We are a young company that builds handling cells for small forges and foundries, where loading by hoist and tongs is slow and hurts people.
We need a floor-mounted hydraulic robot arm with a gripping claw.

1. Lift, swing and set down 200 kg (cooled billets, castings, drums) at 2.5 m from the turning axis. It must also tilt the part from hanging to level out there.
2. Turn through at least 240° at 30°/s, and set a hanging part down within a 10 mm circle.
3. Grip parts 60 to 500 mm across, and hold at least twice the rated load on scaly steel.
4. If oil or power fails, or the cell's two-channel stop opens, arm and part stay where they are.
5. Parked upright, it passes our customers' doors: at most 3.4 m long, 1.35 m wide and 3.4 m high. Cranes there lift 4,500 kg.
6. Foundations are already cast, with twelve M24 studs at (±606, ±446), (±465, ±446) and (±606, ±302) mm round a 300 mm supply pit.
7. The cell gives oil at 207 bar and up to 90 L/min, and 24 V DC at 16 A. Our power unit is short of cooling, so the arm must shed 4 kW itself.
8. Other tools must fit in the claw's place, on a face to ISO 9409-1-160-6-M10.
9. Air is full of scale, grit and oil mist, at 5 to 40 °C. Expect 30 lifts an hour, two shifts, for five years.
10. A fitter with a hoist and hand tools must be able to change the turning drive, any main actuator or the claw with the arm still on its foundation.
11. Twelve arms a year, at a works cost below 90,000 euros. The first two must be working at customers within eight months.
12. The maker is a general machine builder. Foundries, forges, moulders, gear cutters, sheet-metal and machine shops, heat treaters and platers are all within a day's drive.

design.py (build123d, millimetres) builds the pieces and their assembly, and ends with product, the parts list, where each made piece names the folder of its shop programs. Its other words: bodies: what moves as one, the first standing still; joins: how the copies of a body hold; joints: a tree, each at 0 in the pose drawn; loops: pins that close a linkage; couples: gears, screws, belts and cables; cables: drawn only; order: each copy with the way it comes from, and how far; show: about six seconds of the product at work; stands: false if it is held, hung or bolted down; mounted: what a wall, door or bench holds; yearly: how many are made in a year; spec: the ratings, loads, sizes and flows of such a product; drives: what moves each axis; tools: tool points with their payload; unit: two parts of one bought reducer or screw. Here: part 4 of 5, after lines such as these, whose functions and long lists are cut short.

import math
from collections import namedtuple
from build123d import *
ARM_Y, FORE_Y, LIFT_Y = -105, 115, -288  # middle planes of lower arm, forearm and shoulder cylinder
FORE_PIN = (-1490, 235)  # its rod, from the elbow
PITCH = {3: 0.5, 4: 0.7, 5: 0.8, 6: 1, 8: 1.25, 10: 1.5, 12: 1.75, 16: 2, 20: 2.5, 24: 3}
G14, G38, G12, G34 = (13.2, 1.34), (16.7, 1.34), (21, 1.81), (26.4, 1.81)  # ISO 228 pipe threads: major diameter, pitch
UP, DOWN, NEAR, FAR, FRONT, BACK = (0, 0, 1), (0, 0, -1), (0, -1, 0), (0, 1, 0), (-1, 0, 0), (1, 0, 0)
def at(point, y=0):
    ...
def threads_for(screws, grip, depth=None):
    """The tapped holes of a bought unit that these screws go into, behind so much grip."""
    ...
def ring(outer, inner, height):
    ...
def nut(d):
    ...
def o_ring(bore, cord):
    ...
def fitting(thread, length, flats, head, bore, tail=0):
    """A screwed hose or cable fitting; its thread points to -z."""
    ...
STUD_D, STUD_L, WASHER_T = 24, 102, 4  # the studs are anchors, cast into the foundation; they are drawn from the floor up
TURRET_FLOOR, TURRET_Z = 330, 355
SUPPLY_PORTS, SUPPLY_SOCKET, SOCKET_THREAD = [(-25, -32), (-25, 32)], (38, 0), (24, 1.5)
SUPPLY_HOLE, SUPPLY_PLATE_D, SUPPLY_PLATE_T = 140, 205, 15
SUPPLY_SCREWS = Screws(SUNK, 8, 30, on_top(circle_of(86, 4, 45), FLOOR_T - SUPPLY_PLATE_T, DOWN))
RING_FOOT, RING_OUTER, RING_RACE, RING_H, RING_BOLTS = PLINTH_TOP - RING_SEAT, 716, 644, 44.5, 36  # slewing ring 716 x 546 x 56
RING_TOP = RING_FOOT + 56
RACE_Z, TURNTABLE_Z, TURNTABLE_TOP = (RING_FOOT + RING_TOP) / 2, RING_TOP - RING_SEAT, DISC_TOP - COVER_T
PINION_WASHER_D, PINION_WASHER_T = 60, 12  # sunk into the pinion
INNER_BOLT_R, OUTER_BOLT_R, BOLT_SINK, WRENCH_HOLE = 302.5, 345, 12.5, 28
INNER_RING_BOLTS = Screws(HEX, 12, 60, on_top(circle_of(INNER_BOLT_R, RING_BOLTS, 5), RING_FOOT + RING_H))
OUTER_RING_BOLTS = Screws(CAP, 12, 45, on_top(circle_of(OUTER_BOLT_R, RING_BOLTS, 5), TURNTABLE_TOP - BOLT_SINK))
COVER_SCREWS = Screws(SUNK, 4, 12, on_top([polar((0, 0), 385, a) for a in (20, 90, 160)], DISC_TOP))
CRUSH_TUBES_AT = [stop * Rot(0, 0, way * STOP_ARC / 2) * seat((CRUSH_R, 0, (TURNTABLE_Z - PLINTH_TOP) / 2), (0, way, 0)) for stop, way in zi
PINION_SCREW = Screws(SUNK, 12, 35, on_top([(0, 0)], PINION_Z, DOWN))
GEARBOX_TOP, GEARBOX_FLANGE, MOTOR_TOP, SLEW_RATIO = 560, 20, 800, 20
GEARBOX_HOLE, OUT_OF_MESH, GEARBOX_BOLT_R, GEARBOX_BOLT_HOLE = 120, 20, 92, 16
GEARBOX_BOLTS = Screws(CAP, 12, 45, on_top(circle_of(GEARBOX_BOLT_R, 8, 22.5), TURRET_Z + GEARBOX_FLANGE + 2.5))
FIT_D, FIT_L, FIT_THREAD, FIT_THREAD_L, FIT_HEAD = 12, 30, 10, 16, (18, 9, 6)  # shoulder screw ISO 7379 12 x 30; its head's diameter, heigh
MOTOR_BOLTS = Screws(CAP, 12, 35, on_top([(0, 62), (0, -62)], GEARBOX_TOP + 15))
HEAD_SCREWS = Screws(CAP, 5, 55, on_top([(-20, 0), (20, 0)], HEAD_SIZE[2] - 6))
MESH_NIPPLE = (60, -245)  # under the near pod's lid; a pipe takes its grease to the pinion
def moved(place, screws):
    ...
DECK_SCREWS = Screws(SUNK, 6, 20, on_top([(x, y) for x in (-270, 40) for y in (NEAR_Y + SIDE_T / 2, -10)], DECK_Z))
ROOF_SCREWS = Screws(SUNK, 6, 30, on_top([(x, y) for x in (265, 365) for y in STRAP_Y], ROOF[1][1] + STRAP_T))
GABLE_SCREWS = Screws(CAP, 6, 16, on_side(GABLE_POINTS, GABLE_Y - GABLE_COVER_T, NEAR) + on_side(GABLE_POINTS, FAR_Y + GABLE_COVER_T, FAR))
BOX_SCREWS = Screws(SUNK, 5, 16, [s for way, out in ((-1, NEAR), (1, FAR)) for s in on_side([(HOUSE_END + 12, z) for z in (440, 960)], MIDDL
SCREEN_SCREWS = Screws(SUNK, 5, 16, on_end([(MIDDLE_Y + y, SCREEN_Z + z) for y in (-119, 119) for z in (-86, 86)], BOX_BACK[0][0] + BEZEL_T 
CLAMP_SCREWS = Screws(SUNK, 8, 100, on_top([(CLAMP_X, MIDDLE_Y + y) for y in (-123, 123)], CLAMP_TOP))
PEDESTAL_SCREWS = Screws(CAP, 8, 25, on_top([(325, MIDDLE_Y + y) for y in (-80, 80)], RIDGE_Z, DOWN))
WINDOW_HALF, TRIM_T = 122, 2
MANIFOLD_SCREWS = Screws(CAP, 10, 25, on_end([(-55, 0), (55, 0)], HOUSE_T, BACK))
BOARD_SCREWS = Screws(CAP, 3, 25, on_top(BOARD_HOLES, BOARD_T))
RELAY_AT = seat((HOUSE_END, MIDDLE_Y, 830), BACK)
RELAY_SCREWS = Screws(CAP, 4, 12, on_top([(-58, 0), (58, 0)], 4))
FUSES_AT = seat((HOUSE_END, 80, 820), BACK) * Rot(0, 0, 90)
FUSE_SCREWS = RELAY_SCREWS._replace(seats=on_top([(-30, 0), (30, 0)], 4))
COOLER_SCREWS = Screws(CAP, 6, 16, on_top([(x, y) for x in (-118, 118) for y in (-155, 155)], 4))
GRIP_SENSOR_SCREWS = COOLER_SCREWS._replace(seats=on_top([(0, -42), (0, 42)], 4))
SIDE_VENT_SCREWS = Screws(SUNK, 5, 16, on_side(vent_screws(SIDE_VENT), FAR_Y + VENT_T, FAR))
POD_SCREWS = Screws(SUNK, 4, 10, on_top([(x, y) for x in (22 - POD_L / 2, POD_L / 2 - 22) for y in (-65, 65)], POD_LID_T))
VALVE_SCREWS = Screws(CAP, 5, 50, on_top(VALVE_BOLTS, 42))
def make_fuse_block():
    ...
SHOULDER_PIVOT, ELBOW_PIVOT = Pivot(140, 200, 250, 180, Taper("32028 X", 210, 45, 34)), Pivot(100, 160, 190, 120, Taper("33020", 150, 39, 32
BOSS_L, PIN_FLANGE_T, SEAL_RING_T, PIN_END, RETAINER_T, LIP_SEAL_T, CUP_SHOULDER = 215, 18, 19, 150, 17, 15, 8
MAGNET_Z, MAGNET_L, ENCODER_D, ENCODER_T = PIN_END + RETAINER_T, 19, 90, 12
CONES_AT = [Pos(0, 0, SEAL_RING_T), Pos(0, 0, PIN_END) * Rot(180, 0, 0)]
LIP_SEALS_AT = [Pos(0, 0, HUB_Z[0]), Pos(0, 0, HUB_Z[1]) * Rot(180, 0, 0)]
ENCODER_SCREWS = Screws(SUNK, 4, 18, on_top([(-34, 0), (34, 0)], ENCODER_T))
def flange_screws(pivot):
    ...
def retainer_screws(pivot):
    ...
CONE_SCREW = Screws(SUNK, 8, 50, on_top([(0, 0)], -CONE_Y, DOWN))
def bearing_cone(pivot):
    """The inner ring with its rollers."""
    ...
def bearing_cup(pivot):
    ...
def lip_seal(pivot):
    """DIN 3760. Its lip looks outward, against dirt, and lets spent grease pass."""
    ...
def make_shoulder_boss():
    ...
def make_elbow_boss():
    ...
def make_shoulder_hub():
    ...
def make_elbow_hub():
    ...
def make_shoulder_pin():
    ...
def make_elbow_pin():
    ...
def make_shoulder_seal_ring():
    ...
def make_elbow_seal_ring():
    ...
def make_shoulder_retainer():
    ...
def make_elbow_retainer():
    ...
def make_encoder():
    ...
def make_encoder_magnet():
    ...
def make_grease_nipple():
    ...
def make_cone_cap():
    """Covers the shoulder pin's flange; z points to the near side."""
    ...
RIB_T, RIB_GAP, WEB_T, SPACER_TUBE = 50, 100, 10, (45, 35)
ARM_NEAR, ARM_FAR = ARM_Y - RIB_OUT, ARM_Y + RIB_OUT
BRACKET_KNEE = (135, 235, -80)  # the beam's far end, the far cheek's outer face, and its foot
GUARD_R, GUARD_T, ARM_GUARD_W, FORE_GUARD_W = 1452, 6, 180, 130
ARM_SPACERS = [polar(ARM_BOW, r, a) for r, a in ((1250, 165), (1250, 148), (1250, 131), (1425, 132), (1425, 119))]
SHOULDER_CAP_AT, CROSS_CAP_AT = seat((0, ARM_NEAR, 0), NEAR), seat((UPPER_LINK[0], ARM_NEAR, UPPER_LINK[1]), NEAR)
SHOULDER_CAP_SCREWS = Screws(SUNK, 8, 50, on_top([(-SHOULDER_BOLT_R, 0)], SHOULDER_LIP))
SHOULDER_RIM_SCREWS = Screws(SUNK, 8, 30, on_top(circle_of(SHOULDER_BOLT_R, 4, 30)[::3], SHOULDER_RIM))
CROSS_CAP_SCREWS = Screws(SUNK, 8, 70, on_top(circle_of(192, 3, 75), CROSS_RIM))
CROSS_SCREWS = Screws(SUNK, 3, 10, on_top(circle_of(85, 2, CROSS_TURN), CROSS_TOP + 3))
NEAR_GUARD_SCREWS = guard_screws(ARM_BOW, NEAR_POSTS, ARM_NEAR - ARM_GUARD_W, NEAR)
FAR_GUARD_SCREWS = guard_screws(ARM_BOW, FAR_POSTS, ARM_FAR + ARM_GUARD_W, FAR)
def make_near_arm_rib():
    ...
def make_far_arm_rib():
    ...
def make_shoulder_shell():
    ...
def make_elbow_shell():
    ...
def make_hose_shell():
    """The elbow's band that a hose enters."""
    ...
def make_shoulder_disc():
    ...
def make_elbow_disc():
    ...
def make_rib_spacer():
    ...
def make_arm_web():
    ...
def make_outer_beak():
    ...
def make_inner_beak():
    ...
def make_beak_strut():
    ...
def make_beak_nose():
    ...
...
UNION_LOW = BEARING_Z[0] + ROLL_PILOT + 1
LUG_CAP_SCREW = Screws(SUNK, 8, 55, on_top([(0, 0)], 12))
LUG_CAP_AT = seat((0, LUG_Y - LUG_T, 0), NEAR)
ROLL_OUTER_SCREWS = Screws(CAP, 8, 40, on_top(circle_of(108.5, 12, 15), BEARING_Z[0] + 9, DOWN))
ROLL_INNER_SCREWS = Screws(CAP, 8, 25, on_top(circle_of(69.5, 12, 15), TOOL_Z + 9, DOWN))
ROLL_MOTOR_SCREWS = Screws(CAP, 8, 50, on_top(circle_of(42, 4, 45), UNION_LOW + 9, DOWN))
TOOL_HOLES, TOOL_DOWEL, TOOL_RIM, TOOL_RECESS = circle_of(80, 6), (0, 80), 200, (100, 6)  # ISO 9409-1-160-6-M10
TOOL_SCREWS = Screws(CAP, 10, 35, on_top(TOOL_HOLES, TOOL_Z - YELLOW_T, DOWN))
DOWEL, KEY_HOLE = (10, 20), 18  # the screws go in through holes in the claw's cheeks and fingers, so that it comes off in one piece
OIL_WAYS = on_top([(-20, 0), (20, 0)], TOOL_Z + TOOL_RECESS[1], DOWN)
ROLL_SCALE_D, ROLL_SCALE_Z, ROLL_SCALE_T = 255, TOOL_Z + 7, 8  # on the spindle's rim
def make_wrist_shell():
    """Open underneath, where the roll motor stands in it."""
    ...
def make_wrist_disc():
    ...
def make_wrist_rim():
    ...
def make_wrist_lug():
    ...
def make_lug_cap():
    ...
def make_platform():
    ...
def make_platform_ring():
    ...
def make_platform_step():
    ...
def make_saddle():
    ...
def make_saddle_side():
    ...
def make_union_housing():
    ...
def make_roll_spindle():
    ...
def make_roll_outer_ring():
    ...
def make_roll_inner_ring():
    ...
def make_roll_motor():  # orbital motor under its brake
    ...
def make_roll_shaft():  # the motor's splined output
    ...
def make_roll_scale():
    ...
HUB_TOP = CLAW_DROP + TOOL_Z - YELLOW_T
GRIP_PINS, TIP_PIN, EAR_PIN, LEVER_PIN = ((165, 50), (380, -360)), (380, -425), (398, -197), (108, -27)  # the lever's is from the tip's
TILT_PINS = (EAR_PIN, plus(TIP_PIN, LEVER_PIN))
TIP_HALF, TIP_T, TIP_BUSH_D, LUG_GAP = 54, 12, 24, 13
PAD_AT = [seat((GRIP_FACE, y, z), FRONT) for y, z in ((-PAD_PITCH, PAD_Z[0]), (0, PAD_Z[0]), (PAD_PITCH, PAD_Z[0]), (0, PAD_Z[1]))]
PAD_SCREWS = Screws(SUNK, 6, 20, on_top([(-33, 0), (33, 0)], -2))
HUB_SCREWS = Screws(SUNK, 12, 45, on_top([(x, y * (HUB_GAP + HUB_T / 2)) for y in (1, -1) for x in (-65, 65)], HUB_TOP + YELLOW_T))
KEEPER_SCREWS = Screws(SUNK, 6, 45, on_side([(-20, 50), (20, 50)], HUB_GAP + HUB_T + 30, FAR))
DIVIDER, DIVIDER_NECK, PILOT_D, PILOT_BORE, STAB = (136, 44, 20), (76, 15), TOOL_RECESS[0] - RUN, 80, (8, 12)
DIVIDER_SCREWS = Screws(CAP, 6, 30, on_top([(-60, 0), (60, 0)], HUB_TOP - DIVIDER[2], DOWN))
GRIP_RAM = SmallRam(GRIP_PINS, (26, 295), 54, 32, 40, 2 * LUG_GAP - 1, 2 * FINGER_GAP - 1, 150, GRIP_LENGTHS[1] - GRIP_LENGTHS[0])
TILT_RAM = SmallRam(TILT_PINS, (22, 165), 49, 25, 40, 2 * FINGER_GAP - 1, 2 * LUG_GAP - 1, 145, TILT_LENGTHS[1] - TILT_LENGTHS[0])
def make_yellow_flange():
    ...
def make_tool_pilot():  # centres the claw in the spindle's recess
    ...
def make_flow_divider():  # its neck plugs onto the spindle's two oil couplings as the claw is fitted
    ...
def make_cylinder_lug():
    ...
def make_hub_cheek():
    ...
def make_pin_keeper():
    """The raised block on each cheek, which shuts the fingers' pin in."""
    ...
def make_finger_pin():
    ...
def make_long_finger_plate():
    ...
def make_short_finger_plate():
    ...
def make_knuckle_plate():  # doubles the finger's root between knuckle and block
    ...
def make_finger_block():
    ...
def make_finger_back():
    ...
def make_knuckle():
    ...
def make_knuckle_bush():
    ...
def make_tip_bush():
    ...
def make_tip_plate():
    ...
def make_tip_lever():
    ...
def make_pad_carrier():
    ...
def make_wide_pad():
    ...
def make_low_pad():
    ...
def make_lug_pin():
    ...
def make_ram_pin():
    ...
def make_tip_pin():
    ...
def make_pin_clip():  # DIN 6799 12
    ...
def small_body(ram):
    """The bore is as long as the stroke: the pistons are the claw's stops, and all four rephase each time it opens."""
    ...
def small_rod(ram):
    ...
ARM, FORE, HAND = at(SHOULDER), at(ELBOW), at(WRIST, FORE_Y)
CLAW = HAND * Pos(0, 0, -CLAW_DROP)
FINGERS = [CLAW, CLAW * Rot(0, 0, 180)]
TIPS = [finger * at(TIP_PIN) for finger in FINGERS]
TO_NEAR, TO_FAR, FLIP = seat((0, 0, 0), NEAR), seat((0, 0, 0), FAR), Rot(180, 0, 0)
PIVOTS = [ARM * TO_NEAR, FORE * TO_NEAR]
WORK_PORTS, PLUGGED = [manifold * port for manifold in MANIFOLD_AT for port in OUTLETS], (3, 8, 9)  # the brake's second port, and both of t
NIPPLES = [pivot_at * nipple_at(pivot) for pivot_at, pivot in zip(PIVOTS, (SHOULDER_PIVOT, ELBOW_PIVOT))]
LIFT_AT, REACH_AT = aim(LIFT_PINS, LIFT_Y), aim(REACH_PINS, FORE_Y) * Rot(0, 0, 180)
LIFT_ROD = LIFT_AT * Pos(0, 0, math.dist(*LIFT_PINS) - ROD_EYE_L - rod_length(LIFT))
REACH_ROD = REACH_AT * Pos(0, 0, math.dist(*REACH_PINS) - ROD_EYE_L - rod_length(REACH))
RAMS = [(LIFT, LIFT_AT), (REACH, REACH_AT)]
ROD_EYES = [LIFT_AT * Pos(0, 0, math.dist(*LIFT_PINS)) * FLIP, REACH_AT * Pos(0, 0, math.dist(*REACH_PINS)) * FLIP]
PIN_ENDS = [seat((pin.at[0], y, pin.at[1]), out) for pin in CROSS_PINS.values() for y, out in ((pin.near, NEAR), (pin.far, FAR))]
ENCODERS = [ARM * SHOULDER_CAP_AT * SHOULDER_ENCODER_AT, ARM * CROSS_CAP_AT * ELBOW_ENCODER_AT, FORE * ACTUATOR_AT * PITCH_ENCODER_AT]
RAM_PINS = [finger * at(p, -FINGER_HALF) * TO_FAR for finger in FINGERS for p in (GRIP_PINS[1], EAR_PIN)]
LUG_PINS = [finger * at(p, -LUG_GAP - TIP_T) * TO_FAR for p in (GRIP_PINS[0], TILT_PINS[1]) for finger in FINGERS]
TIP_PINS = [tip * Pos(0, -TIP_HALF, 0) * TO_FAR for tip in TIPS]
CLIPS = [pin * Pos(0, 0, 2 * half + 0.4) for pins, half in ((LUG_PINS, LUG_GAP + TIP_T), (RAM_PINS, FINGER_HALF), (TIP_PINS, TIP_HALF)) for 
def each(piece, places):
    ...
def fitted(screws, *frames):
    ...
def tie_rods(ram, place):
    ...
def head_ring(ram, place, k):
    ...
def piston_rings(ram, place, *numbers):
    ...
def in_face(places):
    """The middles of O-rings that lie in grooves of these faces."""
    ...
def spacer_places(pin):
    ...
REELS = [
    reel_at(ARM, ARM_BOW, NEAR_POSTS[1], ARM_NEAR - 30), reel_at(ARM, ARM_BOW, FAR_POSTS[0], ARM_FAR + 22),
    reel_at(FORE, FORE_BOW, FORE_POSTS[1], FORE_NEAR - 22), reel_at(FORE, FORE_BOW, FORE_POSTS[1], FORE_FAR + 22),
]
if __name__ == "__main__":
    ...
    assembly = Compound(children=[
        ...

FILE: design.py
        FUSES_AT * make_fuse_block(),  # Fuse block-1
        *fitted(RELAY_SCREWS, RELAY_AT) + fitted(FUSE_SCREWS, FUSES_AT),  # Relay screw

        PIVOTS[0] * make_shoulder_boss(),  # Shoulder boss-1
        PIVOTS[0] * make_shoulder_pin(),  # Shoulder pin-1
        PIVOTS[0] * make_shoulder_hub(),  # Shoulder hub-1
        *each(bearing_cone(SHOULDER_PIVOT), [PIVOTS[0] * place for place in CONES_AT]),  # Shoulder cone
        *each(bearing_cup(SHOULDER_PIVOT), [PIVOTS[0] * place for place in CONES_AT]),  # Shoulder cup
        *each(lip_seal(SHOULDER_PIVOT), [PIVOTS[0] * place for place in LIP_SEALS_AT]),  # Shoulder seal
        PIVOTS[0] * make_shoulder_seal_ring(),  # Shoulder seal ring-1
        PIVOTS[0] * make_shoulder_retainer(),  # Shoulder retainer-1
        PIVOTS[1] * make_elbow_boss(),  # Elbow boss-1
        PIVOTS[1] * make_elbow_pin(),  # Elbow pin-1
        PIVOTS[1] * make_elbow_hub(),  # Elbow hub-1
        *each(bearing_cone(ELBOW_PIVOT), [PIVOTS[1] * place for place in CONES_AT]),  # Elbow cone
        *each(bearing_cup(ELBOW_PIVOT), [PIVOTS[1] * place for place in CONES_AT]),  # Elbow cup
        *each(lip_seal(ELBOW_PIVOT), [PIVOTS[1] * place for place in LIP_SEALS_AT]),  # Elbow seal
        PIVOTS[1] * make_elbow_seal_ring(),  # Elbow seal ring-1
        PIVOTS[1] * make_elbow_retainer(),  # Elbow retainer-1
        *each(make_grease_nipple(), [*NIPPLES, Pos(*MESH_NIPPLE, TURRET_Z)]),  # Grease nipple
        *fitted(flange_screws(SHOULDER_PIVOT), PIVOTS[0]) + fitted(flange_screws(ELBOW_PIVOT), PIVOTS[1]),  # Flange screw
        *fitted(retainer_screws(SHOULDER_PIVOT), PIVOTS[0]) + fitted(retainer_screws(ELBOW_PIVOT), PIVOTS[1]),  # Retainer screw
        *each(make_encoder_magnet(), [*[p * Pos(0, 0, MAGNET_Z) for p in PIVOTS], FORE * ACTUATOR_AT * Pos(0, 0, ACTUATOR_SHAFT_END)]),  # Encoder magnet
        *each(make_encoder(), ENCODERS),  # Encoder
        *fitted(ENCODER_SCREWS, *ENCODERS),  # Encoder screw
        PIVOTS[0] * make_cone_cap(),  # Cone cap-1
        *fitted(CONE_SCREW, PIVOTS[0]),  # Cone screw

        ARM * make_near_arm_rib(),  # Near arm rib-1
        ARM * make_far_arm_rib(),  # Far arm rib-1
        ARM * Pos(0, ARM_Y + RIB_GAP / 2, 0) * TO_NEAR * make_shoulder_shell(),  # Shoulder shell-1
        FORE * Pos(0, ARM_Y + RIB_GAP / 2, 0) * TO_NEAR * make_hose_shell(),  # Hose shell-1
        ARM * Pos(0, ARM_Y - RIB_GAP / 2, 0) * TO_FAR * make_shoulder_disc(),  # Shoulder disc-1
        FORE * Pos(0, ARM_Y - RIB_GAP / 2, 0) * TO_FAR * make_elbow_disc(),  # Elbow disc-1
        *each(make_rib_spacer(), [link * at(p, y + RIB_GAP / 2) * TO_NEAR for link, y, points in ((ARM, ARM_Y, ARM_SPACERS), (FORE, FORE_Y, FORE_SPACERS)) for p in points]),  # Rib spacer
        ARM * make_arm_web(),  # Arm web-1
        ARM * make_outer_beak(),  # Outer beak-1
        ARM * make_inner_beak(),  # Inner beak-1
        ARM * make_beak_strut(),  # Beak strut-1
        ARM * make_beak_nose(),  # Beak nose-1
        ARM * make_near_collar(),  # Near collar-1
        ARM * make_far_collar(),  # Far collar-1
        ARM * make_rear_collar(),  # Rear collar-1
        *each(make_bracket_cheek(), [ARM * BRACKET_AT * Pos(0, y, 0) for y in (ARM_NEAR, ARM_FAR + RIB_T)]),  # Bracket cheek
        ARM * BRACKET_AT * Pos(0, BRACKET_KNEE[1], 0) * make_far_bracket_cheek(),  # Far bracket cheek-1
        ARM * BRACKET_AT * make_bracket_beam(),  # Bracket beam-1
        ARM * BRACKET_AT * make_bracket_strut(),  # Bracket strut-1
        *each(make_arm_standoff(), [ARM * s * Pos(0, 0, -GUARD_T) for s in NEAR_GUARD_SCREWS.seats + FAR_GUARD_SCREWS.seats]),  # Arm standoff
        ARM * make_near_skirt(),  # Near skirt-1
        ARM * make_near_guard(),  # Near guard-1
        ARM * make_far_skirt(),  # Far skirt-1
        ARM * make_far_guard(),  # Far guard-1
        *fitted(NEAR_GUARD_SCREWS, ARM) + fitted(FAR_GUARD_SCREWS, ARM),  # Guard screw
        ARM * SHOULDER_CAP_AT * make_shoulder_cap(),  # Shoulder cap-1
        *fitted(SHOULDER_CAP_SCREWS, ARM * SHOULDER_CAP_AT),  # Shoulder cap screw
        *fitted(SHOULDER_RIM_SCREWS, ARM * SHOULDER_CAP_AT),  # Shoulder rim screw
        ARM * CROSS_CAP_AT * make_cross_cap(),  # Cross cap-1
        *fitted(CROSS_CAP_SCREWS, ARM * CROSS_CAP_AT),  # Cross cap screw
        ARM * CROSS_CAP_AT * make_cross(),  # Cross-1
        *fitted(CROSS_SCREWS, ARM * CROSS_CAP_AT),  # Cross screw

        FORE * make_near_forearm_rib(),  # Near forearm rib-1
        FORE * make_far_forearm_rib(),  # Far forearm rib-1
        FORE * Pos(0, FORE_Y + RIB_GAP / 2, 0) * TO_NEAR * make_elbow_shell(),  # Elbow shell-1
        FORE * Pos(0, FORE_NEAR, 0) * TO_NEAR * make_elbow_band(),  # Elbow band-1
        FORE * make_forearm_web(),  # Forearm web-1
        FORE * at(TOE_BLOCK[0], FORE_Y + RIB_GAP / 2) * TO_NEAR * Rot(0, 0, TOE_BLOCK[1]) * make_toe_block(),  # Toe block-1
        *each(make_pin_pad(), [FORE * at(FORE_PIN, y) * TO_NEAR * Rot(0, 0, FORE_PIN_TILT) for y in (FORE_NEAR, FORE_FAR + PAD_T)]),  # Pin pad
        *each(make_forearm_standoff(), [FORE * s * Pos(0, 0, -GUARD_T) for screws in FORE_GUARD_SCREWS for s in screws.seats]),  # Forearm standoff
        FORE * make_near_forearm_skirt(),  # Near forearm skirt-1
        FORE * make_far_forearm_skirt(),  # Far forearm skirt-1
        *each(make_forearm_guard(), [FORE * Pos(0, y, 0) for y in (FORE_NEAR - 2, FORE_FAR + FORE_GUARD_W - GUARD_T)]),  # Forearm guard
        *fitted(FORE_GUARD_SCREWS[0], FORE) + fitted(FORE_GUARD_SCREWS[1], FORE),  # Guard screw
        *each(make_hose_reel(), REELS),  # Hose reel
        FORE * DOME_CAP_AT * make_dome_cap(),  # Dome cap-1
        *fitted(DOME_BOLTS, FORE * DOME_CAP_AT),  # Dome bolt
        *each(make_rib_liner(), [FORE * ACTUATOR_AT * Pos(0, way * (WAY_IN_W - TRIM_T) / 2) for way in (-1, 1)]),  # Rib liner
        FORE * WRIST_DOME_AT * make_wrist_dome(),  # Wrist dome-1
        *fitted(WRIST_DOME_SCREWS, FORE * WRIST_DOME_AT),  # Wrist dome screw
        FORE * ACTUATOR_AT * make_pitch_actuator(),  # Pitch actuator-1
        FORE * ACTUATOR_AT * make_pitch_shaft(),  # Pitch shaft-1
        *fitted(ACTUATOR_BOLTS, FORE * ACTUATOR_AT),  # Actuator bolt
        *fitted(OUTPUT_BOLTS, FORE * ACTUATOR_AT),  # Output bolt

        *each(make_base_eye(), [LIFT_AT, REACH_AT]),  # Base eye
        *each(make_rod_eye(), ROD_EYES),  # Rod eye
        *each(make_eye_bearing(), [LIFT_AT, REACH_AT, *ROD_EYES]),  # Eye bearing
        *each(make_rod_stud(), [place * Pos(0, 0, ROD_EYE_L - 31) for place in ROD_EYES]),  # Rod stud
        *fitted(PISTON_SCREW, LIFT_ROD, REACH_ROD),  # Piston screw
        *each(o_ring(FACE_SEAL_D, STATIC_CORD), in_face([LIFT_ROD, REACH_ROD])),  # Face seal
        *each(make_holding_valve(), [place * holding_at(ram) for ram, place in RAMS]),  # Holding valve

        *fitted(HOLDING_SCREWS, *[place * holding_at(ram) for ram, place in RAMS]),  # Holding screw
        *each(o_ring(PORT_SEAL_D, STATIC_CORD), in_face(place * holding_at(ram) * port for ram, place in RAMS for port in HOLDING_PORTS)),  # Port seal
        *each(make_transfer_pipe(), [place * Pos(*ram.pipe_at) for ram, place in RAMS]),  # Transfer pipe
        *each(o_ring(PIPE[0] - 0.5, STATIC_CORD), [place * s * Pos(0, 0, -SOCKET_GROOVE[2] - SOCKET_GROOVE[1] / 2) for ram, place in RAMS for s in sockets(ram)]),  # Pipe seal
        LIFT_AT * make_shoulder_base(),  # Shoulder base-1
        LIFT_AT * make_shoulder_barrel(),  # Shoulder barrel-1
        LIFT_AT * make_shoulder_head(),  # Shoulder head-1
        LIFT_AT * make_shoulder_sleeve(),  # Shoulder sleeve-1
        *tie_rods(LIFT, LIFT_AT),  # Shoulder tie rod
        *each(nut(LIFT.tie), [LIFT_AT * s for s in tie_seats(LIFT)]),  # Shoulder tie nut
        *each(o_ring(LIFT.bore + 2, STATIC_CORD), in_face(LIFT_AT * face for face in END_FACES)),  # Shoulder barrel seal
        head_ring(LIFT, LIFT_AT, 0),  # Shoulder rod band-1
        head_ring(LIFT, LIFT_AT, 1),  # Shoulder rod seal-1
        head_ring(LIFT, LIFT_AT, 2),  # Shoulder wiper-1
        LIFT_ROD * make_shoulder_piston(),  # Shoulder piston-1
        *piston_rings(LIFT, LIFT_ROD, 0, 2),  # Shoulder piston band
        *piston_rings(LIFT, LIFT_ROD, 1),  # Shoulder piston seal
        LIFT_ROD * make_shoulder_rod(),  # Shoulder rod-1
        REACH_AT * make_elbow_base(),  # Elbow base-1
        REACH_AT * make_elbow_barrel(),  # Elbow barrel-1
        REACH_AT * make_elbow_head(),  # Elbow head-1
        REACH_AT * make_elbow_sleeve(),  # Elbow sleeve-1
        *tie_rods(REACH, REACH_AT),  # Elbow tie rod
        *each(nut(REACH.tie), [REACH_AT * s for s in tie_seats(REACH)]),  # Elbow tie nut
        *each(o_ring(REACH.bore + 2, STATIC_CORD), in_face(REACH_AT * face for face in END_FACES)),  # Elbow barrel seal
        head_ring(REACH, REACH_AT, 0),  # Elbow rod band-1
        head_ring(REACH, REACH_AT, 1),  # Elbow rod seal-1
        head_ring(REACH, REACH_AT, 2),  # Elbow wiper-1
        REACH_ROD * make_elbow_piston(),  # Elbow piston-1
        *piston_rings(REACH, REACH_ROD, 0, 2),  # Elbow piston band
        *piston_rings(REACH, REACH_ROD, 1),  # Elbow piston seal
        REACH_ROD * make_elbow_rod(),  # Elbow rod-1
        REACH_AT * END_FACES[0] * make_stop_post(),  # Stop post-1
        PIN_ENDS[1] * FLIP * make_house_pin(),  # House pin-1
        PIN_ENDS[3] * FLIP * make_beak_pin(),  # Beak pin-1
        PIN_ENDS[5] * FLIP * make_bracket_pin(),  # Bracket pin-1
        PIN_ENDS[7] * FLIP * make_forearm_pin(),  # Forearm pin-1
        *each(make_house_spacer(), spacer_places(CROSS_PINS["House"])),  # House spacer
        *each(make_beak_spacer(), spacer_places(CROSS_PINS["Beak"])),  # Beak spacer
        *each(make_bracket_spacer(), spacer_places(CROSS_PINS["Bracket"])),  # Bracket spacer
        *each(make_forearm_spacer(), spacer_places(CROSS_PINS["Forearm"])),  # Forearm spacer
        *each(make_pin_cap(), PIN_ENDS),  # Pin cap
        *fitted(PIN_CAP_SCREW, *PIN_ENDS),  # Pin cap screw

        HAND * make_wrist_shell(),  # Wrist shell-1
        HAND * make_wrist_disc(),  # Wrist disc-1
        HAND * make_wrist_rim(),  # Wrist rim-1
        HAND * make_wrist_lug(),  # Wrist lug-1
        HAND * LUG_CAP_AT * make_lug_cap(),  # Lug cap-1
        *fitted(LUG_CAP_SCREW, HAND * LUG_CAP_AT),  # Lug cap screw
        HAND * make_platform(),  # Platform-1
        HAND * make_platform_ring(),  # Platform ring-1
        HAND * Pos(0, 0, PLATFORM_LOW) * make_platform_step(),  # Platform step-1
        *each(make_saddle(), [HAND * Pos(x, 0, 0) for x in (-SADDLE_X - SADDLE_T, SADDLE_X)]),  # Saddle
        *each(make_saddle_side(), [HAND * Pos(0, y, 0) for y in (SADDLE_Y[0] + SADDLE_T, SADDLE_Y[1])]),  # Saddle side
        HAND * make_union_housing(),  # Union housing-1
        HAND * make_roll_motor(),  # Roll motor-1
        HAND * make_roll_shaft(),  # Roll shaft-1
        *fitted(ROLL_MOTOR_SCREWS, HAND),  # Roll motor screw
        HAND * make_roll_spindle(),  # Roll spindle-1
        *each(o_ring(50.5, 3), [HAND * Pos(0, 0, z) for z in UNION_SEALS]),  # Union seal
        *each(fitting(G14, 8, 19, 10, STAB[0] - 4, STAB[1]), [HAND * s for s in OIL_WAYS]),  # Claw fitting
        HAND * make_roll_outer_ring(),  # Roll outer ring-1
        HAND * make_roll_inner_ring(),  # Roll inner ring-1
        *fitted(ROLL_OUTER_SCREWS, HAND),  # Roll outer screw
        *fitted(ROLL_INNER_SCREWS, HAND),  # Roll inner screw
        HAND * Pos(0, 0, ROLL_SCALE_Z) * make_roll_scale(),  # Roll scale-1
        *fitted(TOOL_SCREWS, HAND),  # Tool screw
        HAND * Pos(*TOOL_DOWEL, TOOL_Z - DOWEL[1] / 2) * ring(DOWEL[0], 0, DOWEL[1]),  # Tool dowel-1

        CLAW * make_yellow_flange(),  # Yellow flange-1
        CLAW * Pos(0, 0, HUB_TOP) * make_tool_pilot(),  # Tool pilot-1
        CLAW * make_flow_divider(),  # Flow divider-1
        *fitted(DIVIDER_SCREWS, CLAW),  # Divider screw
        *each(make_cylinder_lug(), [finger * Pos(0, way * (LUG_GAP + TIP_T / 2), 0) for finger in FINGERS for way in (-1, 1)]),  # Cylinder lug
        *each(make_hub_cheek(), FINGERS),  # Hub cheek
        *fitted(HUB_SCREWS, CLAW),  # Hub screw
        *each(make_pin_keeper(), FINGERS),  # Pin keeper
        *fitted(KEEPER_SCREWS, *FINGERS),  # Keeper screw
        CLAW * TO_FAR * make_finger_pin(),  # Finger pin-1
        *each(make_long_finger_plate(), FINGERS),  # Long finger plate
        *each(make_short_finger_plate(), FINGERS),  # Short finger plate
        *each(make_knuckle_plate(), FINGERS),  # Knuckle plate
        *each(make_finger_block(), FINGERS),  # Finger block
        *each(make_finger_back(), FINGERS),  # Finger back
        *each(make_knuckle(), [finger * Pos(0, 0.7, 0) * TO_FAR for finger in FINGERS]),  # Knuckle
        *each(make_knuckle_bush(), [finger * Pos(0, 0.2, 0) * TO_FAR for finger in FINGERS]),  # Knuckle bush
        *each(make_tip_bush(), [tip * Pos(0, TIP_T - TIP_HALF + 0.4, 0) * TO_FAR for tip in TIPS]),  # Tip bush
        *each(make_pad_carrier(), TIPS),  # Pad carrier
        *each(make_tip_plate(), [tip * Pos(0, way * (TIP_HALF - TIP_T / 2), 0) for tip in TIPS for way in (-1, 1)]),  # Tip plate
        *each(make_tip_lever(), [tip * Pos(0, way * (LUG_GAP + TIP_T / 2), 0) for tip in TIPS for way in (-1, 1)]),  # Tip lever
        *each(make_wide_pad(), [tip * pad for tip in TIPS for pad in PAD_AT[:3]]),  # Wide pad
        *each(make_low_pad(), [tip * PAD_AT[3] for tip in TIPS]),  # Low pad
        *fitted(PAD_SCREWS, *[tip * pad for tip in TIPS for pad in PAD_AT]),  # Pad screw
        *each(small_body(GRIP_RAM), [finger * aim(GRIP_PINS, 0) for finger in FINGERS]),  # Grip cylinder
        *each(small_rod(GRIP_RAM), [finger * aim(GRIP_PINS, 0) for finger in FINGERS]),  # Grip rod
        *each(small_body(TILT_RAM), [finger * aim(TILT_PINS, 0) for finger in FINGERS]),  # Tilt cylinder
        *each(small_rod(TILT_RAM), [finger * aim(TILT_PINS, 0) for finger in FINGERS]),  # Tilt rod
        *each(make_lug_pin(), LUG_PINS),  # Lug pin
        *each(make_ram_pin(), RAM_PINS),  # Ram pin
        *each(make_tip_pin(), TIP_PINS),  # Tip pin
        *each(make_pin_clip(), CLIPS),  # Pin clip
    ])


# ================================================================ the product
S355, S235, ALU, CAST_ALU, BRONZE = "structural steel S355", "mild steel S235", "aluminium 6061-T6", "aluminium A356", "phosphor bronze"
ALLOY, SHAFTING, SHEET_ALU, IRON, STAINLESS = "alloy steel 42CrMo4", "hardened shaft steel", "aluminium 5052-H32", "ductile iron", "stainless steel 304"
ORANGE, BLACK, DARK, YELLOW = "#e0641e paint", "#1e1f22 paint", "#3a3c40 paint", "#e0b010 paint"

MADE = {
    (S355, ORANGE): """Plinth flange, Long wall, Short wall, Corner wall, Plinth ring, Plinth top, Disc skirt, Centre post, Turntable, Turret floor, Near side,
        Cradle horn, Cradle sill, Inner wall, Far side, Cheek band, Wall top, Cheek plate, Cheek rim, Deck ledge, Front wall, Rear wall, Overhang floor,
        Trunnion shelf, Trunnion wall, Near gable, Box rail, Slew stop, Cooler post, Shoulder boss, Elbow boss, Shoulder hub, Elbow hub, Near arm rib, Far arm rib, Shoulder shell, Hose shell,
        Shoulder disc, Elbow disc, Rib spacer, Arm web, Outer beak, Inner beak, Beak strut, Beak nose, Near collar, Far collar, Rear collar, Bracket cheek,
        Far bracket cheek, Bracket beam, Bracket strut, Arm standoff, Near forearm rib, Far forearm rib, Elbow shell, Elbow band, Forearm web, Toe block,
        Pin pad, Forearm standoff, Wrist shell, Wrist disc, Wrist rim, Wrist lug, Platform, Platform ring, Platform step, Saddle, Saddle side, Hub cheek,
        Long finger plate, Short finger plate, Finger block, Finger back, Knuckle, Knuckle plate, Pad carrier, Tip plate, Tip lever, Side doubler, Crush tube""",
    (S235, ORANGE): "Disc cover, Deck, Gable cover, Roof, Pod shell, Pod end, Near box side, Far box side, Box back, Box top, Box ledge",
    (S355, DARK): "Floor plate",
    (S235, DARK): "Pod lid, Roof strap",
    (S355, BLACK): "Neck, Base eye, Cylinder lug, Shoulder base, Shoulder barrel, Shoulder head, Shoulder sleeve, Elbow base, Elbow barrel, Elbow head, Elbow sleeve",
    (S235, BLACK): "Neck rib, Bezel, Bezel cheek",
    (SHEET_ALU, BLACK): "Near skirt, Near guard, Far skirt, Far guard, Near forearm skirt, Far forearm skirt, Forearm guard",
    (ALLOY, BLACK): "Rod eye",
    (S355, YELLOW): "Yellow flange",
    (S355, "zinc steel"): "Supply plate, Pinion washer, House spacer, Beak spacer, Bracket spacer, Forearm spacer",
    (S355, "steel"): "Transfer pipe, Stop post, Tool pilot",
    (ALU, ORANGE): "Pedestal, Cone cap, Lug cap, Pin keeper",
    (ALU, BLACK): "Bridge clamp",
    (ALU, "aluminium"): "Side vent, Front vent",
    (CAST_ALU, ORANGE): "Shoulder cap, Cross cap, Dome cap, Wrist dome",
    (IRON, "blackened steel"): "Manifold, Union housing, Shoulder piston, Elbow piston",
    (BRONZE, "bronze"): "Knuckle bush, Tip bush",
    (ALLOY, "steel"): "Pinion, Shoulder pin, Elbow pin, Shoulder seal ring, Elbow seal ring, Shoulder retainer, Elbow retainer, Roll spindle, House pin, Beak pin, Bracket pin, Forearm pin",
    (SHAFTING, "steel"): "Finger pin",
    (ALLOY, "zinc steel"): "Lug pin, Ram pin, Tip pin",
    (ALLOY, "#b4b6b8 steel"): "Wide pad, Low pad",
    (SHAFTING, "chrome"): "Shoulder rod, Elbow rod",
    (STAINLESS, "stainless steel"): "Cross, Pin cap",
    ("FR4", "green"): "Driver board",
}
# Screws are grade 12.9, countersunk and hexagon ones 10.9. They and the rods' studs go in with threadlocker.
SCREWS = {
    "Inner ring bolt": INNER_RING_BOLTS, "Outer ring bolt": OUTER_RING_BOLTS, "Pinion screw": PINION_SCREW, "Gearbox bolt": GEARBOX_BOLTS, "Motor bolt": MOTOR_BOLTS,
    "Head screw": HEAD_SCREWS, "Deck screw": DECK_SCREWS, "Gable screw": GABLE_SCREWS, "Roof screw": ROOF_SCREWS, "Pedestal screw": PEDESTAL_SCREWS,
    "Clamp screw": CLAMP_SCREWS, "Pod screw": POD_SCREWS, "Vent screw": SIDE_VENT_SCREWS, "Cooler screw": COOLER_SCREWS, "Box screw": BOX_SCREWS,
    "Screen screw": SCREEN_SCREWS, "Manifold screw": MANIFOLD_SCREWS, "Valve screw": VALVE_SCREWS, "Board screw": BOARD_SCREWS, "Relay screw": RELAY_SCREWS,
    "Flange screw": flange_screws(SHOULDER_PIVOT), "Retainer screw": retainer_screws(SHOULDER_PIVOT), "Encoder screw": ENCODER_SCREWS, "Cone screw": CONE_SCREW,
    "Guard screw": NEAR_GUARD_SCREWS, "Shoulder cap screw": SHOULDER_CAP_SCREWS, "Shoulder rim screw": SHOULDER_RIM_SCREWS, "Cross cap screw": CROSS_CAP_SCREWS, "Cross screw": CROSS_SCREWS,
    "Dome bolt": DOME_BOLTS, "Wrist dome screw": WRIST_DOME_SCREWS, "Actuator bolt": ACTUATOR_BOLTS, "Output bolt": OUTPUT_BOLTS, "Piston screw": PISTON_SCREW,
    "Holding screw": HOLDING_SCREWS, "Cover screw": COVER_SCREWS, "Pin cap screw": PIN_CAP_SCREW, "Lug cap screw": LUG_CAP_SCREW,
    "Roll motor screw": ROLL_MOTOR_SCREWS, "Roll outer screw": ROLL_OUTER_SCREWS, "Roll inner screw": ROLL_INNER_SCREWS, "Tool screw": TOOL_SCREWS,
    "Hub screw": HUB_SCREWS, "Keeper screw": KEEPER_SCREWS, "Pad screw": PAD_SCREWS, "Supply screw": SUPPLY_SCREWS, "Sensor screw": GRIP_SENSOR_SCREWS, "Divider screw": DIVIDER_SCREWS,
}
SCREW_FINISH = {
    ORANGE: "Cover screw, Deck screw, Box screw, Cone screw, Shoulder cap screw, Shoulder rim screw, Cross cap screw, Wrist dome screw, Lug cap screw, Keeper screw",
    "zinc steel": "Pin cap screw, Cross screw, Pad screw, Vent screw, Gable screw, Encoder screw",
    "blackened steel": "Roof screw, Clamp screw, Pod screw, Screen screw, Guard screw, Holding screw",
}


def listed(text):
    return [name.strip() for name in text.split(",")]


def thread(male, d, pitch, z0, z1):
    return {"male": male, "d": d, "pitch": pitch, "from": [0, 0, z0], "to": [0, 0, z1]}


def unit(name, grams, finish="steel", threads=(), material="steel"):
    return {"bought": name, "grams": grams, "finish": finish, "material": material, **({"threads": list(threads)} if threads else {})}


NBR, HARD_NBR, URETHANE = "rubber NBR", "rubber NBR 90 Shore A", "polyurethane rubber 93 Shore A"
SLEWING_RING = "four-point slewing ring 716 x 546 x 56, hardened internal gear m6 z93, sealed, filled with solid oil"
SLEW_GEARBOX = f"planetary gearbox {SLEW_RATIO}:1, 2.2 kNm, with long spigot and splined output"
SLEW_MOTOR = "orbital hydraulic motor 50 cm3, 120 Nm, with spring-applied brake and cross-port relief valves set to 175 bar"
PITCH_ACTUATOR = "helical hydraulic rotary actuator 180 deg, 4 kNm at 207 bar, with holding valves"
ROLL_MOTOR = "bearingless short orbital hydraulic motor 200 cm3, 500 Nm, splined shaft, with spring-applied multi-disc brake of 500 Nm that its shuttle valve releases, and cross-port relief valves"
ROLL_BEARING = "sealed crossed-roller bearing RU 178X"
GRIP_CYLINDER = "rephasing hydraulic cylinder 40/32, stroke 95, 350 bar, with pilot-operated check valve"
TILT_CYLINDER = "rephasing hydraulic cylinder 40/25, stroke 58, 350 bar, with counterbalance valve"
BOUGHT = {
    "Stud": unit("cast-in anchor stud M24, 10.9", 350, "zinc steel", [thread(True, STUD_D, 3, 40, STUD_L)]),
    "Stud washer": unit("washer ISO 7089 for M24", 32, "zinc steel"),
    "Stud nut": unit("hexagon nut ISO 4032 for M24", 110, "zinc steel", [thread(False, STUD_D, 3, 0, 21.5)]),
    "Supply coupling": unit("hydraulic bulkhead swivel G3/4", 190, "zinc steel", [thread(True, *G34, 0, -SUPPLY_PLATE_T)]),
    "Supply socket": unit("circular connector with cable gland, 12 pins, keyed, 24 V 16 A", 90, "nickel", [thread(True, *SOCKET_THREAD, 0, -SUPPLY_PLATE_T)], "brass"),
    "Port fitting": unit("hose fitting G3/8 with face seal", 45, "zinc steel", [thread(True, *G38, 0, -12)]),
    "Port plug": unit("screw plug G3/8 with face seal", 28, "zinc steel", [thread(True, *G38, 0, -12)]),
    "Claw fitting": unit("plug-in oil coupling G1/4 with face seal", 30, "zinc steel", [thread(True, *G14, 0, -8)]),
    "Hose reel": unit("spring hose retractor on a clip, 60 N, 1 m of cord", 450, "black plastic", material="PA6"),
    "Hose cushion": unit("rubber strip 30 x 25", 190, "black rubber", material=NBR),
    "Hose trim": unit("rubber edge trim 10 x 2, 640 long", 15, "black rubber", material=NBR),
    "Slot trim": unit("rubber edge trim 5 x 2, 280 long", 3, "black rubber", material=NBR),
    "Rib liner": unit("rubber strip 50 x 2, 134 long", 16, "black rubber", material=NBR),
    "Lead trim": unit("rubber edge trim 10 x 2, 550 long", 13, "black rubber", material=NBR),
    "Post trim": unit("rubber edge trim 10 x 2, 250 long", 6, "black rubber", material=NBR),
    "Cooler trim": unit("rubber edge trim 10 x 2, 860 long", 20, "black rubber", material=NBR),
    "Main fitting": unit("swivel elbow fitting G1/2", 130, "zinc steel", [thread(True, *G12, 0, -14)]),
    "Flow divider": unit("flow divider and combiner valve 50:50, 16 L/min, 250 bar, within 3%, with plug-in ports", 1300, "blackened steel"),
    "Grip sensor": unit("gear flow meter G3/8 with pressure sensor, both ways, 16 L/min, 250 bar, 24 V 0.1 A", 1600, "stainless steel"),
    "Gearbox washer": {"bought": "ISO7089 M12"},
    "Fitted bolt": unit(f"shoulder screw ISO 7379 {FIT_D} x {FIT_L}, thread M{FIT_THREAD}, 12.9", 52, threads=[thread(True, FIT_THREAD, PITCH[FIT_THREAD], -FIT_L, -FIT_L - FIT_THREAD_L)]),
    "Pressure sensor": unit("pressure sensor G1/2, 0 to 250 bar, 24 V, 4 to 20 mA", 110, "stainless steel", [thread(True, *G12, 0, -14)]),
    "Grease nipple": unit("grease nipple DIN 71412, 8 mm thread", 6, "zinc steel", [thread(True, 8, 1.25, 0, -6)]),
    "Toothed ring": unit(SLEWING_RING, 27000),
    "Outer ring": unit(SLEWING_RING, 24000, threads=threads_for(OUTER_RING_BOLTS, TURNTABLE_TOP - BOLT_SINK - RING_TOP, RING_H)),
    "Slew gearbox": unit(SLEW_GEARBOX, 32000, DARK, threads_for(MOTOR_BOLTS, 15)),
    "Slew shaft": unit(SLEW_GEARBOX, 3600, threads=threads_for(PINION_SCREW, PINION_WASHER_T + 0.5)),
    "Sun shaft": unit(SLEW_GEARBOX, 1500),
    "Slew motor": unit(SLEW_MOTOR, 12000, BLACK),
    "Slew rotor": unit(SLEW_MOTOR, 1500),
    "Slew scale": unit("absolute magnetic scale ring 120 x 90", 600),
    "Roll scale": unit("absolute magnetic scale ring 255 x 200", 1200),
    "Read head": unit("absolute encoder read head, 19 bit, 24 V 0.1 A", 120, "black plastic", material="aluminium"),
    "Encoder": unit("absolute magnetic encoder, 19 bit, 24 V 0.1 A", 200, "#70747a paint", material="aluminium"),
    "Encoder magnet": unit("encoder magnet on M8 stud", 35, threads=[thread(True, 8, 1.25, 0, -9)]),
    "Oil cooler": unit("oil cooler 5 kW with fan 24 V 60 W", 7000, BLACK, material="aluminium"),
    "Screen": unit("operator panel 10 inch with motion controller, 24 V 20 W", 1800, "#2c3036 plastic", material="ABS"),
    "Safety relay": unit("safety relay, two channels, 24 V, two contacts of 6 A", 350, "yellow plastic", material="PA6"),
    "Fuse block": unit("fuse terminal block 24 V, four ways: 5 A, 5 A, 4 A, 3 A", 110, "grey plastic", material="PA6"),
    "Main valve": unit("proportional valve ISO 4401-03, 80 L/min, A and B to tank when centred, coils 24 V 0.8 A", 2000, "blackened steel"),
    "Wrist valve": unit("proportional valve ISO 4401-03, 16 L/min, A and B to tank when centred, coils 24 V 0.8 A", 2000, "blackened steel"),
    "Vent valve": unit("directional valve ISO 4401-03, P to tank when centred, coils 24 V 0.8 A", 2000, "blackened steel"),
    "Holding valve": unit("double counterbalance valve block, 250 bar, for a pad with O-ring ports", 1300, "blackened steel"),
    "Board spacer": unit("spacer 6 x 3.4 x 15", 2, "brass", material="brass"),
    "Pitch actuator": unit(PITCH_ACTUATOR, 27000, DARK, threads_for(ACTUATOR_BOLTS, RIB_T, 20) + threads_for(moved(PITCH_ENCODER_AT, ENCODER_SCREWS), ENCODER_T)),
    "Pitch shaft": unit(PITCH_ACTUATOR, 14000, threads=threads_for(OUTPUT_BOLTS, WRIST_DISC_T) + [thread(False, 8, 1.25, ACTUATOR_SHAFT_END, ACTUATOR_SHAFT_END - 12)]),
    "Roll motor": unit(ROLL_MOTOR, 8000, BLACK, threads_for(ROLL_MOTOR_SCREWS, PLATFORM_Z - UNION_LOW - 9)),
    "Roll shaft": unit(ROLL_MOTOR, 700),
    "Roll outer ring": unit(ROLL_BEARING, 4000),
    "Roll inner ring": unit(ROLL_BEARING, 2800, threads=threads_for(ROLL_INNER_SCREWS, BEARING_Z[0] - TOOL_Z - 9, 27)),
    "Eye bearing": unit("maintenance-free spherical plain bearing GE 50 UK-2RS", 560),
    "Rod stud": unit("stud M24 x 62, 10.9", 220, threads=[thread(True, ROD_THREAD, 3, 0, 62)]),
    "Grip cylinder": unit(GRIP_CYLINDER, 3400, BLACK),
    "Grip rod": unit(GRIP_CYLINDER, 2300, "chrome"),
    "Tilt cylinder": unit(TILT_CYLINDER, 1900, BLACK),
    "Tilt rod": unit(TILT_CYLINDER, 700, "chrome"),
    "Tool dowel": {"bought": "ISO2338 10x20"},
    "Pin clip": {"bought": "DIN6799 12"},
    "Face seal": {"bought": f"ORING {FACE_SEAL_D}x{STATIC_CORD}", "material": HARD_NBR},
    "Port seal": {"bought": f"ORING {PORT_SEAL_D}x{STATIC_CORD}", "material": HARD_NBR},
    "Pipe seal": {"bought": f"ORING {PIPE[0] - 0.5}x{STATIC_CORD}", "material": HARD_NBR},
    "Union seal": {"bought": "ORING 50.5x3", "material": URETHANE},
}
for name, pivot, (cone, cup) in (("Shoulder", SHOULDER_PIVOT, (3400, 1700)), ("Elbow", ELBOW_PIVOT, (1600, 800))):
    bearing = "tapered roller bearing {1}, {0} x {2} x {3}".format(pivot.pin, *pivot.bearing)
    BOUGHT |= {
        f"{name} cone": unit(bearing, cone),
        f"{name} cup": unit(bearing, cup),
        f"{name} seal": unit(f"radial shaft seal DIN 3760 {pivot.seal} x {pivot.bearing.outer} x {LIP_SEAL_T}", pivot.seal, "black rubber", material=NBR),
    }
for name, ram in (("Shoulder", LIFT), ("Elbow", REACH)):
    length, (band, seal, wiper), (piston_band, piston_seal, _) = sum(tie_ends(ram)), HEAD_SEALS, PISTON_SEALS
    on_rod, on_piston = (lambda s: f"{ram.rod} x {ram.rod + 2 * s.depth:g} x {s.width}"), (lambda s: f"{ram.bore} x {ram.bore - 2 * s.depth:g} x {s.width}")
    BOUGHT |= {
        f"{name} tie rod": unit(f"stud M{ram.tie} x {length}, 10.9, with rolled ends", round(0.00617 * ram.tie**2 * length), threads=[thread(True, ram.tie, PITCH[ram.tie], z, z + 45) for z in (0, length - 45)]),
        f"{name} tie nut": {"bought": f"ISO4032 M{ram.tie}"},
        f"{name} barrel seal": {"bought": f"ORING {ram.bore + 2}x{STATIC_CORD}", "material": HARD_NBR},
        f"{name} rod band": unit(f"bronze-filled guide tape, cut to {on_rod(band)}", 15, "grey plastic", material="PTFE") | {"flexible": True},
        f"{name} rod seal": unit(f"U-cup rod seal {on_rod(seal)}, 400 bar", 12, "black rubber", material=URETHANE),
        f"{name} wiper": unit(f"rod wiper {on_rod(wiper)}", 5, "black rubber", material=URETHANE),
        f"{name} piston band": unit(f"bronze-filled guide tape, cut to {on_piston(piston_band)}", 15, "grey plastic", material="PTFE") | {"flexible": True},
        f"{name} piston seal": unit(f"double-acting piston seal ISO 7425-1 {on_piston(piston_seal)}, 400 bar", 18, "black rubber", material=URETHANE),
    }
PIECES = {name: {"folder": name.lower().replace(" ", "_"), "material": material, "finish": finish} for (material, finish), text in MADE.items() for name in listed(text)}
PIECES |= {name: {"bought": f"{s.kind} M{s.d}x{s.length}"} for name, s in SCREWS.items()} | BOUGHT
for finish, text in SCREW_FINISH.items():
    for name in listed(text):
        PIECES[name]["finish"] = finish


def copies(text):
    """ "Pin" is Pin-1, "Pin 2" is Pin-2 and "Pin 2-4" is Pin-2 to Pin-4; commas part them."""
    names = []
    for item in listed(text):
        name, _, numbers = item.rpartition(" ") if item[-1].isdigit() else (item, "", "1")
        first, _, last = numbers.partition("-")
        names += [f"{name}-{k}" for k in range(int(first), int(last or first) + 1)]
    return names


JOINS, BODIES = [], {"base": []}


def put(body, text, way=None, travel=300, path=None, in_place=None, **joins):
    """One step of assembly: the copies, the body that they move with, where they come from and what they are joined to."""
    names = copies(text)
    for name, owner in zip(names, listed(body) * len(names)):
        BODIES.setdefault(owner, []).append(name)
    for kind, others in joins.items():
        JOINS.extend([name, other, kind] for name in names for other in copies(others))
    if in_place:
        return {"put": names, "in_place": in_place}
    return {"put": names, **({"path": path} if path else {"from": list(way), "travel": travel} if way else {})}

def group(name, steps, way=None, travel=300, path=None):
    return [{"group": name, "steps": steps}, {"put": [f"@{name}"], **({"path": path} if path else {"from": list(way), "travel": travel})}]


def heading(place, local=UP):
    return tuple(round(v, 5) for v in (place * Pos(*local)).position - place.position)


def spot(place, *local):
    return [round(v, 3) for v in (place * Pos(*local)).position]


# All welds are MAG welds, made in jigs; plates of 50 are warmed first. Each weldment is finished in its bores and painted before anything is fitted to it.
#   The turntable's seat is milled with the neck and the stop welded on, before these go under the turret.
def plinth_steps():
    b, flange, top = "base", "Plinth flange", "Plinth top"
    walls = [("Long wall 1", NEAR), ("Long wall 2", FAR), ("Short wall 1", FRONT), ("Short wall 2", BACK)]
    return [
        put(b, flange), put(b, "Plinth ring", UP, weld=flange), put(b, top, UP, weld="Plinth ring"),
        *[put(b, f"Corner wall {k}", way, weld=f"{flange}, {top}") for k, way in enumerate((BACK, BACK, FRONT, FRONT), 1)], *[put(b, wall, way, weld=f"{flange}, {top}") for wall, way in walls],
        put(b, "Slew stop 2-3", UP, weld=top), *[put(b, f"Crush tube {k}", heading(place), 60, weld=f"Slew stop {k + 1}") for k, place in enumerate(CRUSH_TUBES_AT, 1)],
        put(b, "Disc skirt", UP, weld=top), put(b, "Centre post", UP, weld=top), put(b, "Post trim", UP, glue="Centre post"),
        *group("supply", [put(b, "Supply plate"), put(b, "Supply coupling 1-2, Supply socket", UP)], DOWN), put(b, "Supply screw 1-4", DOWN),
        put("base, turret", "Toothed ring, Outer ring", UP), put(b, f"Inner ring bolt 1-{RING_BOLTS}", UP),
    ]


def slew_steps():
    t, half = "turret", RING_BOLTS // 2
    gearbox = [put("turret, pinion, slew rotor", "Slew gearbox, Slew shaft, Sun shaft"), *[put("pinion", name, DOWN) for name in ("Pinion", "Pinion washer", "Pinion screw")]]
    sides = [(f"1-{half}", 1, "1-3", 700), (f"{half + 1}-{RING_BOLTS}", 2, "4-6", -700)]
    return [
        *[put(t, f"Outer ring bolt {bolts}", path=[[0, 0, 65], [0, out, 0]]) for bolts, _, _, out in sides],
        *group("slew drive", gearbox, path=[[-OUT_OF_MESH, 0, 0], [0, 0, 1200]]), put(t, "Gearbox washer 1-8", UP, 1000), put(t, "Gearbox bolt 1-8", UP, 1000), put(t, "Fitted bolt 1-2", UP, 1000),
        put("turret, slew rotor", "Slew motor, Slew rotor", UP, 900), put(t, "Motor bolt 1-2", UP, 800),
        *[step for _, k, screws, out in sides for step in (put(t, f"Disc cover {k}", path=[[0, out, 0]]), put(t, f"Cover screw {screws}", path=[[0, 0, 20], [0, out, 0]]))],
    ]


def turret_steps():
    t, floor = "turret", "Turret floor"
    return [
        *group("neck", [put(t, "Turntable"), put(t, "Slew stop", DOWN, weld="Turntable"), put(t, "Neck", UP, weld="Turntable"), put(t, "Neck rib 1-4", UP, weld="Neck")], DOWN), put(t, floor, UP, weld="Neck"),
        put(t, "Inner wall", UP, weld=floor), put(t, "Cooler post 1-4", FAR, weld="Inner wall"), put(t, "Cheek band", FAR, weld="Inner wall"), put(t, "Wall top", UP, weld="Inner wall"), put(t, "Deck ledge", NEAR, weld="Inner wall"),
        put(t, "Cradle sill 1", UP, 800, weld=f"{floor}, Inner wall"), put(t, "Cradle horn 1", UP, 800, weld=f"{floor}, Cradle sill 1"), put(t, "Cradle horn 2", UP, 800, weld=f"{floor}, Cradle horn 1"),
        put(t, "Cradle sill 2", UP, 800, weld=f"{floor}, Cradle horn 2"), put(t, "Side doubler", UP, 800, weld=f"{floor}, Cradle sill 2"),
        put(t, "Near side", UP, 800, weld=f"{floor}, Cradle sill 2, Side doubler"),
        put(t, "Far side", FAR, weld=f"{floor}, Cheek band, Wall top"), put(t, "Cheek plate", FAR, weld="Far side"), put(t, "Cheek rim", FAR, weld="Cheek plate"),
        put(t, "Shoulder boss", FAR, weld="Inner wall, Cheek plate"), put(t, "Front wall", UP, 800, weld="Near side, Far side, Inner wall"), put(t, "Rear wall", BACK, weld=f"{floor}, Near side, Far side"),
        put(t, "Overhang floor", NEAR, weld="Near side, Front wall, Rear wall"), put(t, "Trunnion shelf", NEAR, weld="Near side, Front wall, Rear wall"),
        put(t, "Trunnion wall", UP, 500, weld="Trunnion shelf, Front wall, Rear wall"), put(t, "Near gable", UP, 600, weld="Front wall, Rear wall"),
        put(t, "Box rail 1-2, Box ledge", BACK, weld="Rear wall"),
        put(t, "Pod end 1-2", FAR, weld=f"{floor}, Far side"), put(t, "Pod shell 1", FAR, weld="Pod end 1-2"), put(t, "Pod end 3-4", NEAR, weld=f"{floor}, Near side"), put(t, "Pod shell 2", NEAR, weld="Pod end 3-4"),
        put(t, "Lead trim 1-2, Hose trim", BACK, glue="Rear wall"), put(t, "Slot trim 1", BACK, glue="Box ledge"), put(t, "Cooler trim", BACK, 60, glue="Front wall"), put(t, "Grease nipple 3", path=[[0, 0, 115], [0, -300, 0]]),
    ]


def manifold_steps(k):
    t = "turret"
    span = lambda count: f"{count * k - count + 1}-{count * k}"
    name = lambda n: f"Port plug {PLUGGED.index(n) + 1}" if n in PLUGGED else f"Port fitting {n + 1 - sum(p < n for p in PLUGGED)}"
    ports = lambda top: ", ".join(map(name, range(8 * k - 8 + top, 8 * k, 2)))
    return [
        put(t, f"Manifold {k}"), put(t, ports(0), DOWN), put(t, ports(1), UP),
        put(t, ("Main fitting 1-2", "Pressure sensor, Main fitting 5")[k - 1], NEAR), put(t, f"Main fitting {3 * k}-{3 * k + 1}", FAR),
        put(t, ("Main valve 1-4", "Vent valve, Wrist valve 1-3")[k - 1], FRONT), put(t, f"Valve screw {span(16)}", FRONT),
    ]


def bearing_steps(name, k, way):
    JOINS.append([f"{name} cup-{k}", f"{name} hub-1", "press"])
    return [put(f"lower arm, {'turret' if name == 'Shoulder' else 'forearm'}", f"{name} cup {k}, {name} cone {k}", way), put("lower arm", f"{name} seal {k}", way, press=f"{name} hub")]


def lower_arm_steps():
    a, far, near = "lower arm", "Far arm rib", "Near arm rib"
    under = heading(BRACKET_AT, DOWN)
    return [
        put(a, far), put(a, "Shoulder hub, Elbow hub", NEAR, weld=far), put(a, "Shoulder shell, Hose shell", NEAR, weld=far), put(a, "Rib spacer 1-5, Arm web", NEAR, weld=far),
        put(a, "Shoulder disc", NEAR, weld="Shoulder hub, Shoulder shell"), put(a, "Elbow disc", NEAR, weld="Elbow hub, Hose shell"),
        put(a, near, NEAR, weld="Shoulder shell, Hose shell, Shoulder disc, Elbow disc, Rib spacer 1-5, Arm web"),
        put(a, "Rear collar", BACK, weld=f"{far}, {near}"), put(a, "Inner beak", NEAR, weld=near), put(a, "Near collar", NEAR, weld=near), put(a, "Far collar", FAR, weld=far),
        put(a, "Beak nose", FRONT, weld=f"Inner beak, Far collar, {far}, {near}"), put(a, "Beak strut", NEAR, weld="Inner beak"), put(a, "Outer beak", NEAR, weld="Beak nose, Beak strut"),
        put(a, "Bracket cheek 1", NEAR, weld=near), put(a, "Bracket cheek 2", FAR, weld=far), put(a, "Bracket beam", under, weld=f"Bracket cheek 1-2, {far}, {near}"),
        put(a, "Bracket strut", FAR, weld="Bracket beam"), put(a, "Far bracket cheek", FAR, weld="Bracket strut"),
        put(a, "Arm standoff 1-3", NEAR, weld=near), put(a, "Arm standoff 4-6", FAR, weld=far),
        *[step for name in ("Shoulder", "Elbow") for k, way in ((1, FAR), (2, NEAR)) for step in bearing_steps(name, k, way)],
        *[put(a, f"Grease nipple {k}", path=[[run * v for v in heading(place)], out]) for k, place, run, out in zip((1, 2), NIPPLES, (210, 230), ([-600, 0, 0], [0, 0, 500]))],
        put(a, "Hose reel 1", NEAR, clamp="Arm standoff 2"), put(a, "Hose reel 2", FAR, clamp="Arm standoff 4"),
    ]


def forearm_steps():
    f, far, near = "forearm", "Far forearm rib", "Near forearm rib"
    between_ribs = "Elbow shell, Rib spacer 6-9, Forearm web, Toe block"
    return [
        put(f, far), put(f, "Elbow boss", NEAR, weld=far), put(f, between_ribs, NEAR, weld=far), put(f, near, NEAR, weld=f"Elbow boss, {between_ribs}"),
        put(f, "Elbow band, Pin pad 1, Forearm standoff 1-3", NEAR, weld=near), put(f, "Pin pad 2, Forearm standoff 4-6", FAR, weld=far),
        put(f, "Hose reel 3", NEAR, clamp="Forearm standoff 2"), put(f, "Hose reel 4", FAR, clamp="Forearm standoff 5"), put(f, "Rib liner 1-2", FAR, glue=far),
        put("forearm, wrist", "Pitch actuator, Pitch shaft", NEAR, 400), put(f, "Actuator bolt 1-8", FAR), put("wrist", "Encoder magnet 3", FAR), put(f, "Encoder 3", FAR), put(f, "Encoder screw 5-6", FAR),
        put(f, "Wrist dome", FAR), put(f, "Wrist dome screw 1-3", FAR),
    ]


def cylinder_steps(name, k, place):
    """The guide bands are wrapped into their grooves. The head goes onto the rod from its plain end, so that no seal passes the flats."""
    c, r, base, head = f"{name.lower()} cylinder", f"{name.lower()} rod", f"{name} base", f"{name} head"
    out, back, top = heading(place), heading(place, DOWN), heading(place, BACK)
    head_steps = [
        put(c, head), put(c, f"{name} rod seal", back, 60), put(c, f"{name} rod band", in_place="wound"), put(c, f"{name} wiper", out, 60), put(c, f"{name} barrel seal 2", back, 60), put(c, f"Pipe seal {2 * k}", back, 60),
    ]
    piston_steps = [
        put(r, f"{name} piston"), put(r, f"{name} piston seal", out, 60), put(r, f"{name} piston band 1-2", in_place="wound"), put(r, f"Face seal {k}", out),
    ]
    rod_steps = [put(r, f"{name} rod"), *group(f"{name.lower()} head", head_steps, back, 900), *group(f"{name.lower()} piston", piston_steps, back), put(r, f"Piston screw {k}", back)]
    return [
        put(c, base), put(c, f"Base eye {k}", back, weld=base), put(c, f"Eye bearing {k}", heading(place, FAR), press=f"Base eye {k}"), *([put(c, "Stop post", out, press=base)] if k == 2 else []),
        put(c, f"{name} barrel seal 1, Pipe seal {2 * k - 1}", out), put(c, f"Transfer pipe {k}", out), put(c, f"{name} barrel", out), put(c, f"{name} sleeve", out, 800, glue=base),
        *group(f"{r} and head", rod_steps, out, 800), put(c, f"{name} tie rod 1-4", back, 900), put(c, f"{name} tie nut 1-4", back),
        put(c, f"Port seal {2 * k - 1}-{2 * k}", top), put(c, f"Holding valve {k}", top), put(c, f"Holding screw {4 * k - 3}-{4 * k}", top),
        put(r, f"Rod stud {k}", out), put(r, f"Rod eye {k}", out), put(r, f"Eye bearing {k + 2}", heading(ROD_EYES[k - 1], FAR), press=f"Rod eye {k}"),
    ]


def cross_pin_steps(body, name, k, way, *aside):
    return [
        put(body, f"{name} spacer 1-2", path=[*aside, [200 * v for v in way]]), put(body, f"{name} pin", NEAR, 900), put(body, f"Pin cap {2 * k - 1}", NEAR), put(body, f"Pin cap screw {2 * k - 1}", NEAR),
        put(body, f"Pin cap {2 * k}", FAR), put(body, f"Pin cap screw {2 * k}", FAR),
    ]


def wrist_steps():
    w, r = "wrist", "roll"
    drive = [put(w, "Union housing"), put("wrist, roll", "Roll motor, Roll shaft", UP), put(w, "Roll motor screw 1-4", DOWN)]
    spindle = [put(r, "Roll spindle"), put(r, "Tool dowel", DOWN, press="Roll spindle"), put(r, "Union seal 1-3", UP, 80), put("wrist, roll", "Roll outer ring, Roll inner ring", UP), put(r, "Roll inner screw 1-12", DOWN), put(r, "Claw fitting 1-2", DOWN)]
    return [
        put(w, "Platform"), put(w, "Platform ring", DOWN, weld="Platform"), put(w, "Platform step", DOWN, weld="Platform ring"), put(w, "Saddle side 1-2", UP, weld="Platform"),
        put(w, "Saddle 1-2", UP, weld="Platform"), put(w, "Wrist shell", UP, weld="Saddle 1-2"), put(w, "Wrist disc", NEAR, weld="Wrist shell"),
        put(w, "Wrist lug", NEAR, weld="Wrist disc, Platform"), put(w, "Wrist rim", NEAR, weld="Wrist disc"),
        *group("roll drive", drive, DOWN), *group("roll spindle", spindle, DOWN), put(w, "Roll outer screw 1-12", DOWN), put(r, "Roll scale", DOWN, glue="Roll spindle"),
        put(w, "Read head 2", DOWN), put(w, "Head screw 3-4", DOWN), *group("claw", hub_steps(), DOWN), put(r, "Tool screw 1-6", DOWN),
    ]


def hub_steps():
    r = "roll"
    return [
        put(r, "Yellow flange"), put(r, "Cylinder lug 1-4", DOWN, weld="Yellow flange"), put(r, "Tool pilot", UP, press="Yellow flange"), put(r, "Flow divider", DOWN), put(r, "Divider screw 1-2", DOWN),
        put(r, "Hub cheek 1-2", DOWN), put(r, "Hub screw 1-4", UP), *claw_steps(1), *claw_steps(2), put(r, "Finger pin", NEAR),
        put(r, "Pin keeper 1", FAR), put(r, "Keeper screw 1-2", FAR), put(r, "Pin keeper 2", NEAR), put(r, "Keeper screw 3-4", NEAR),
    ]
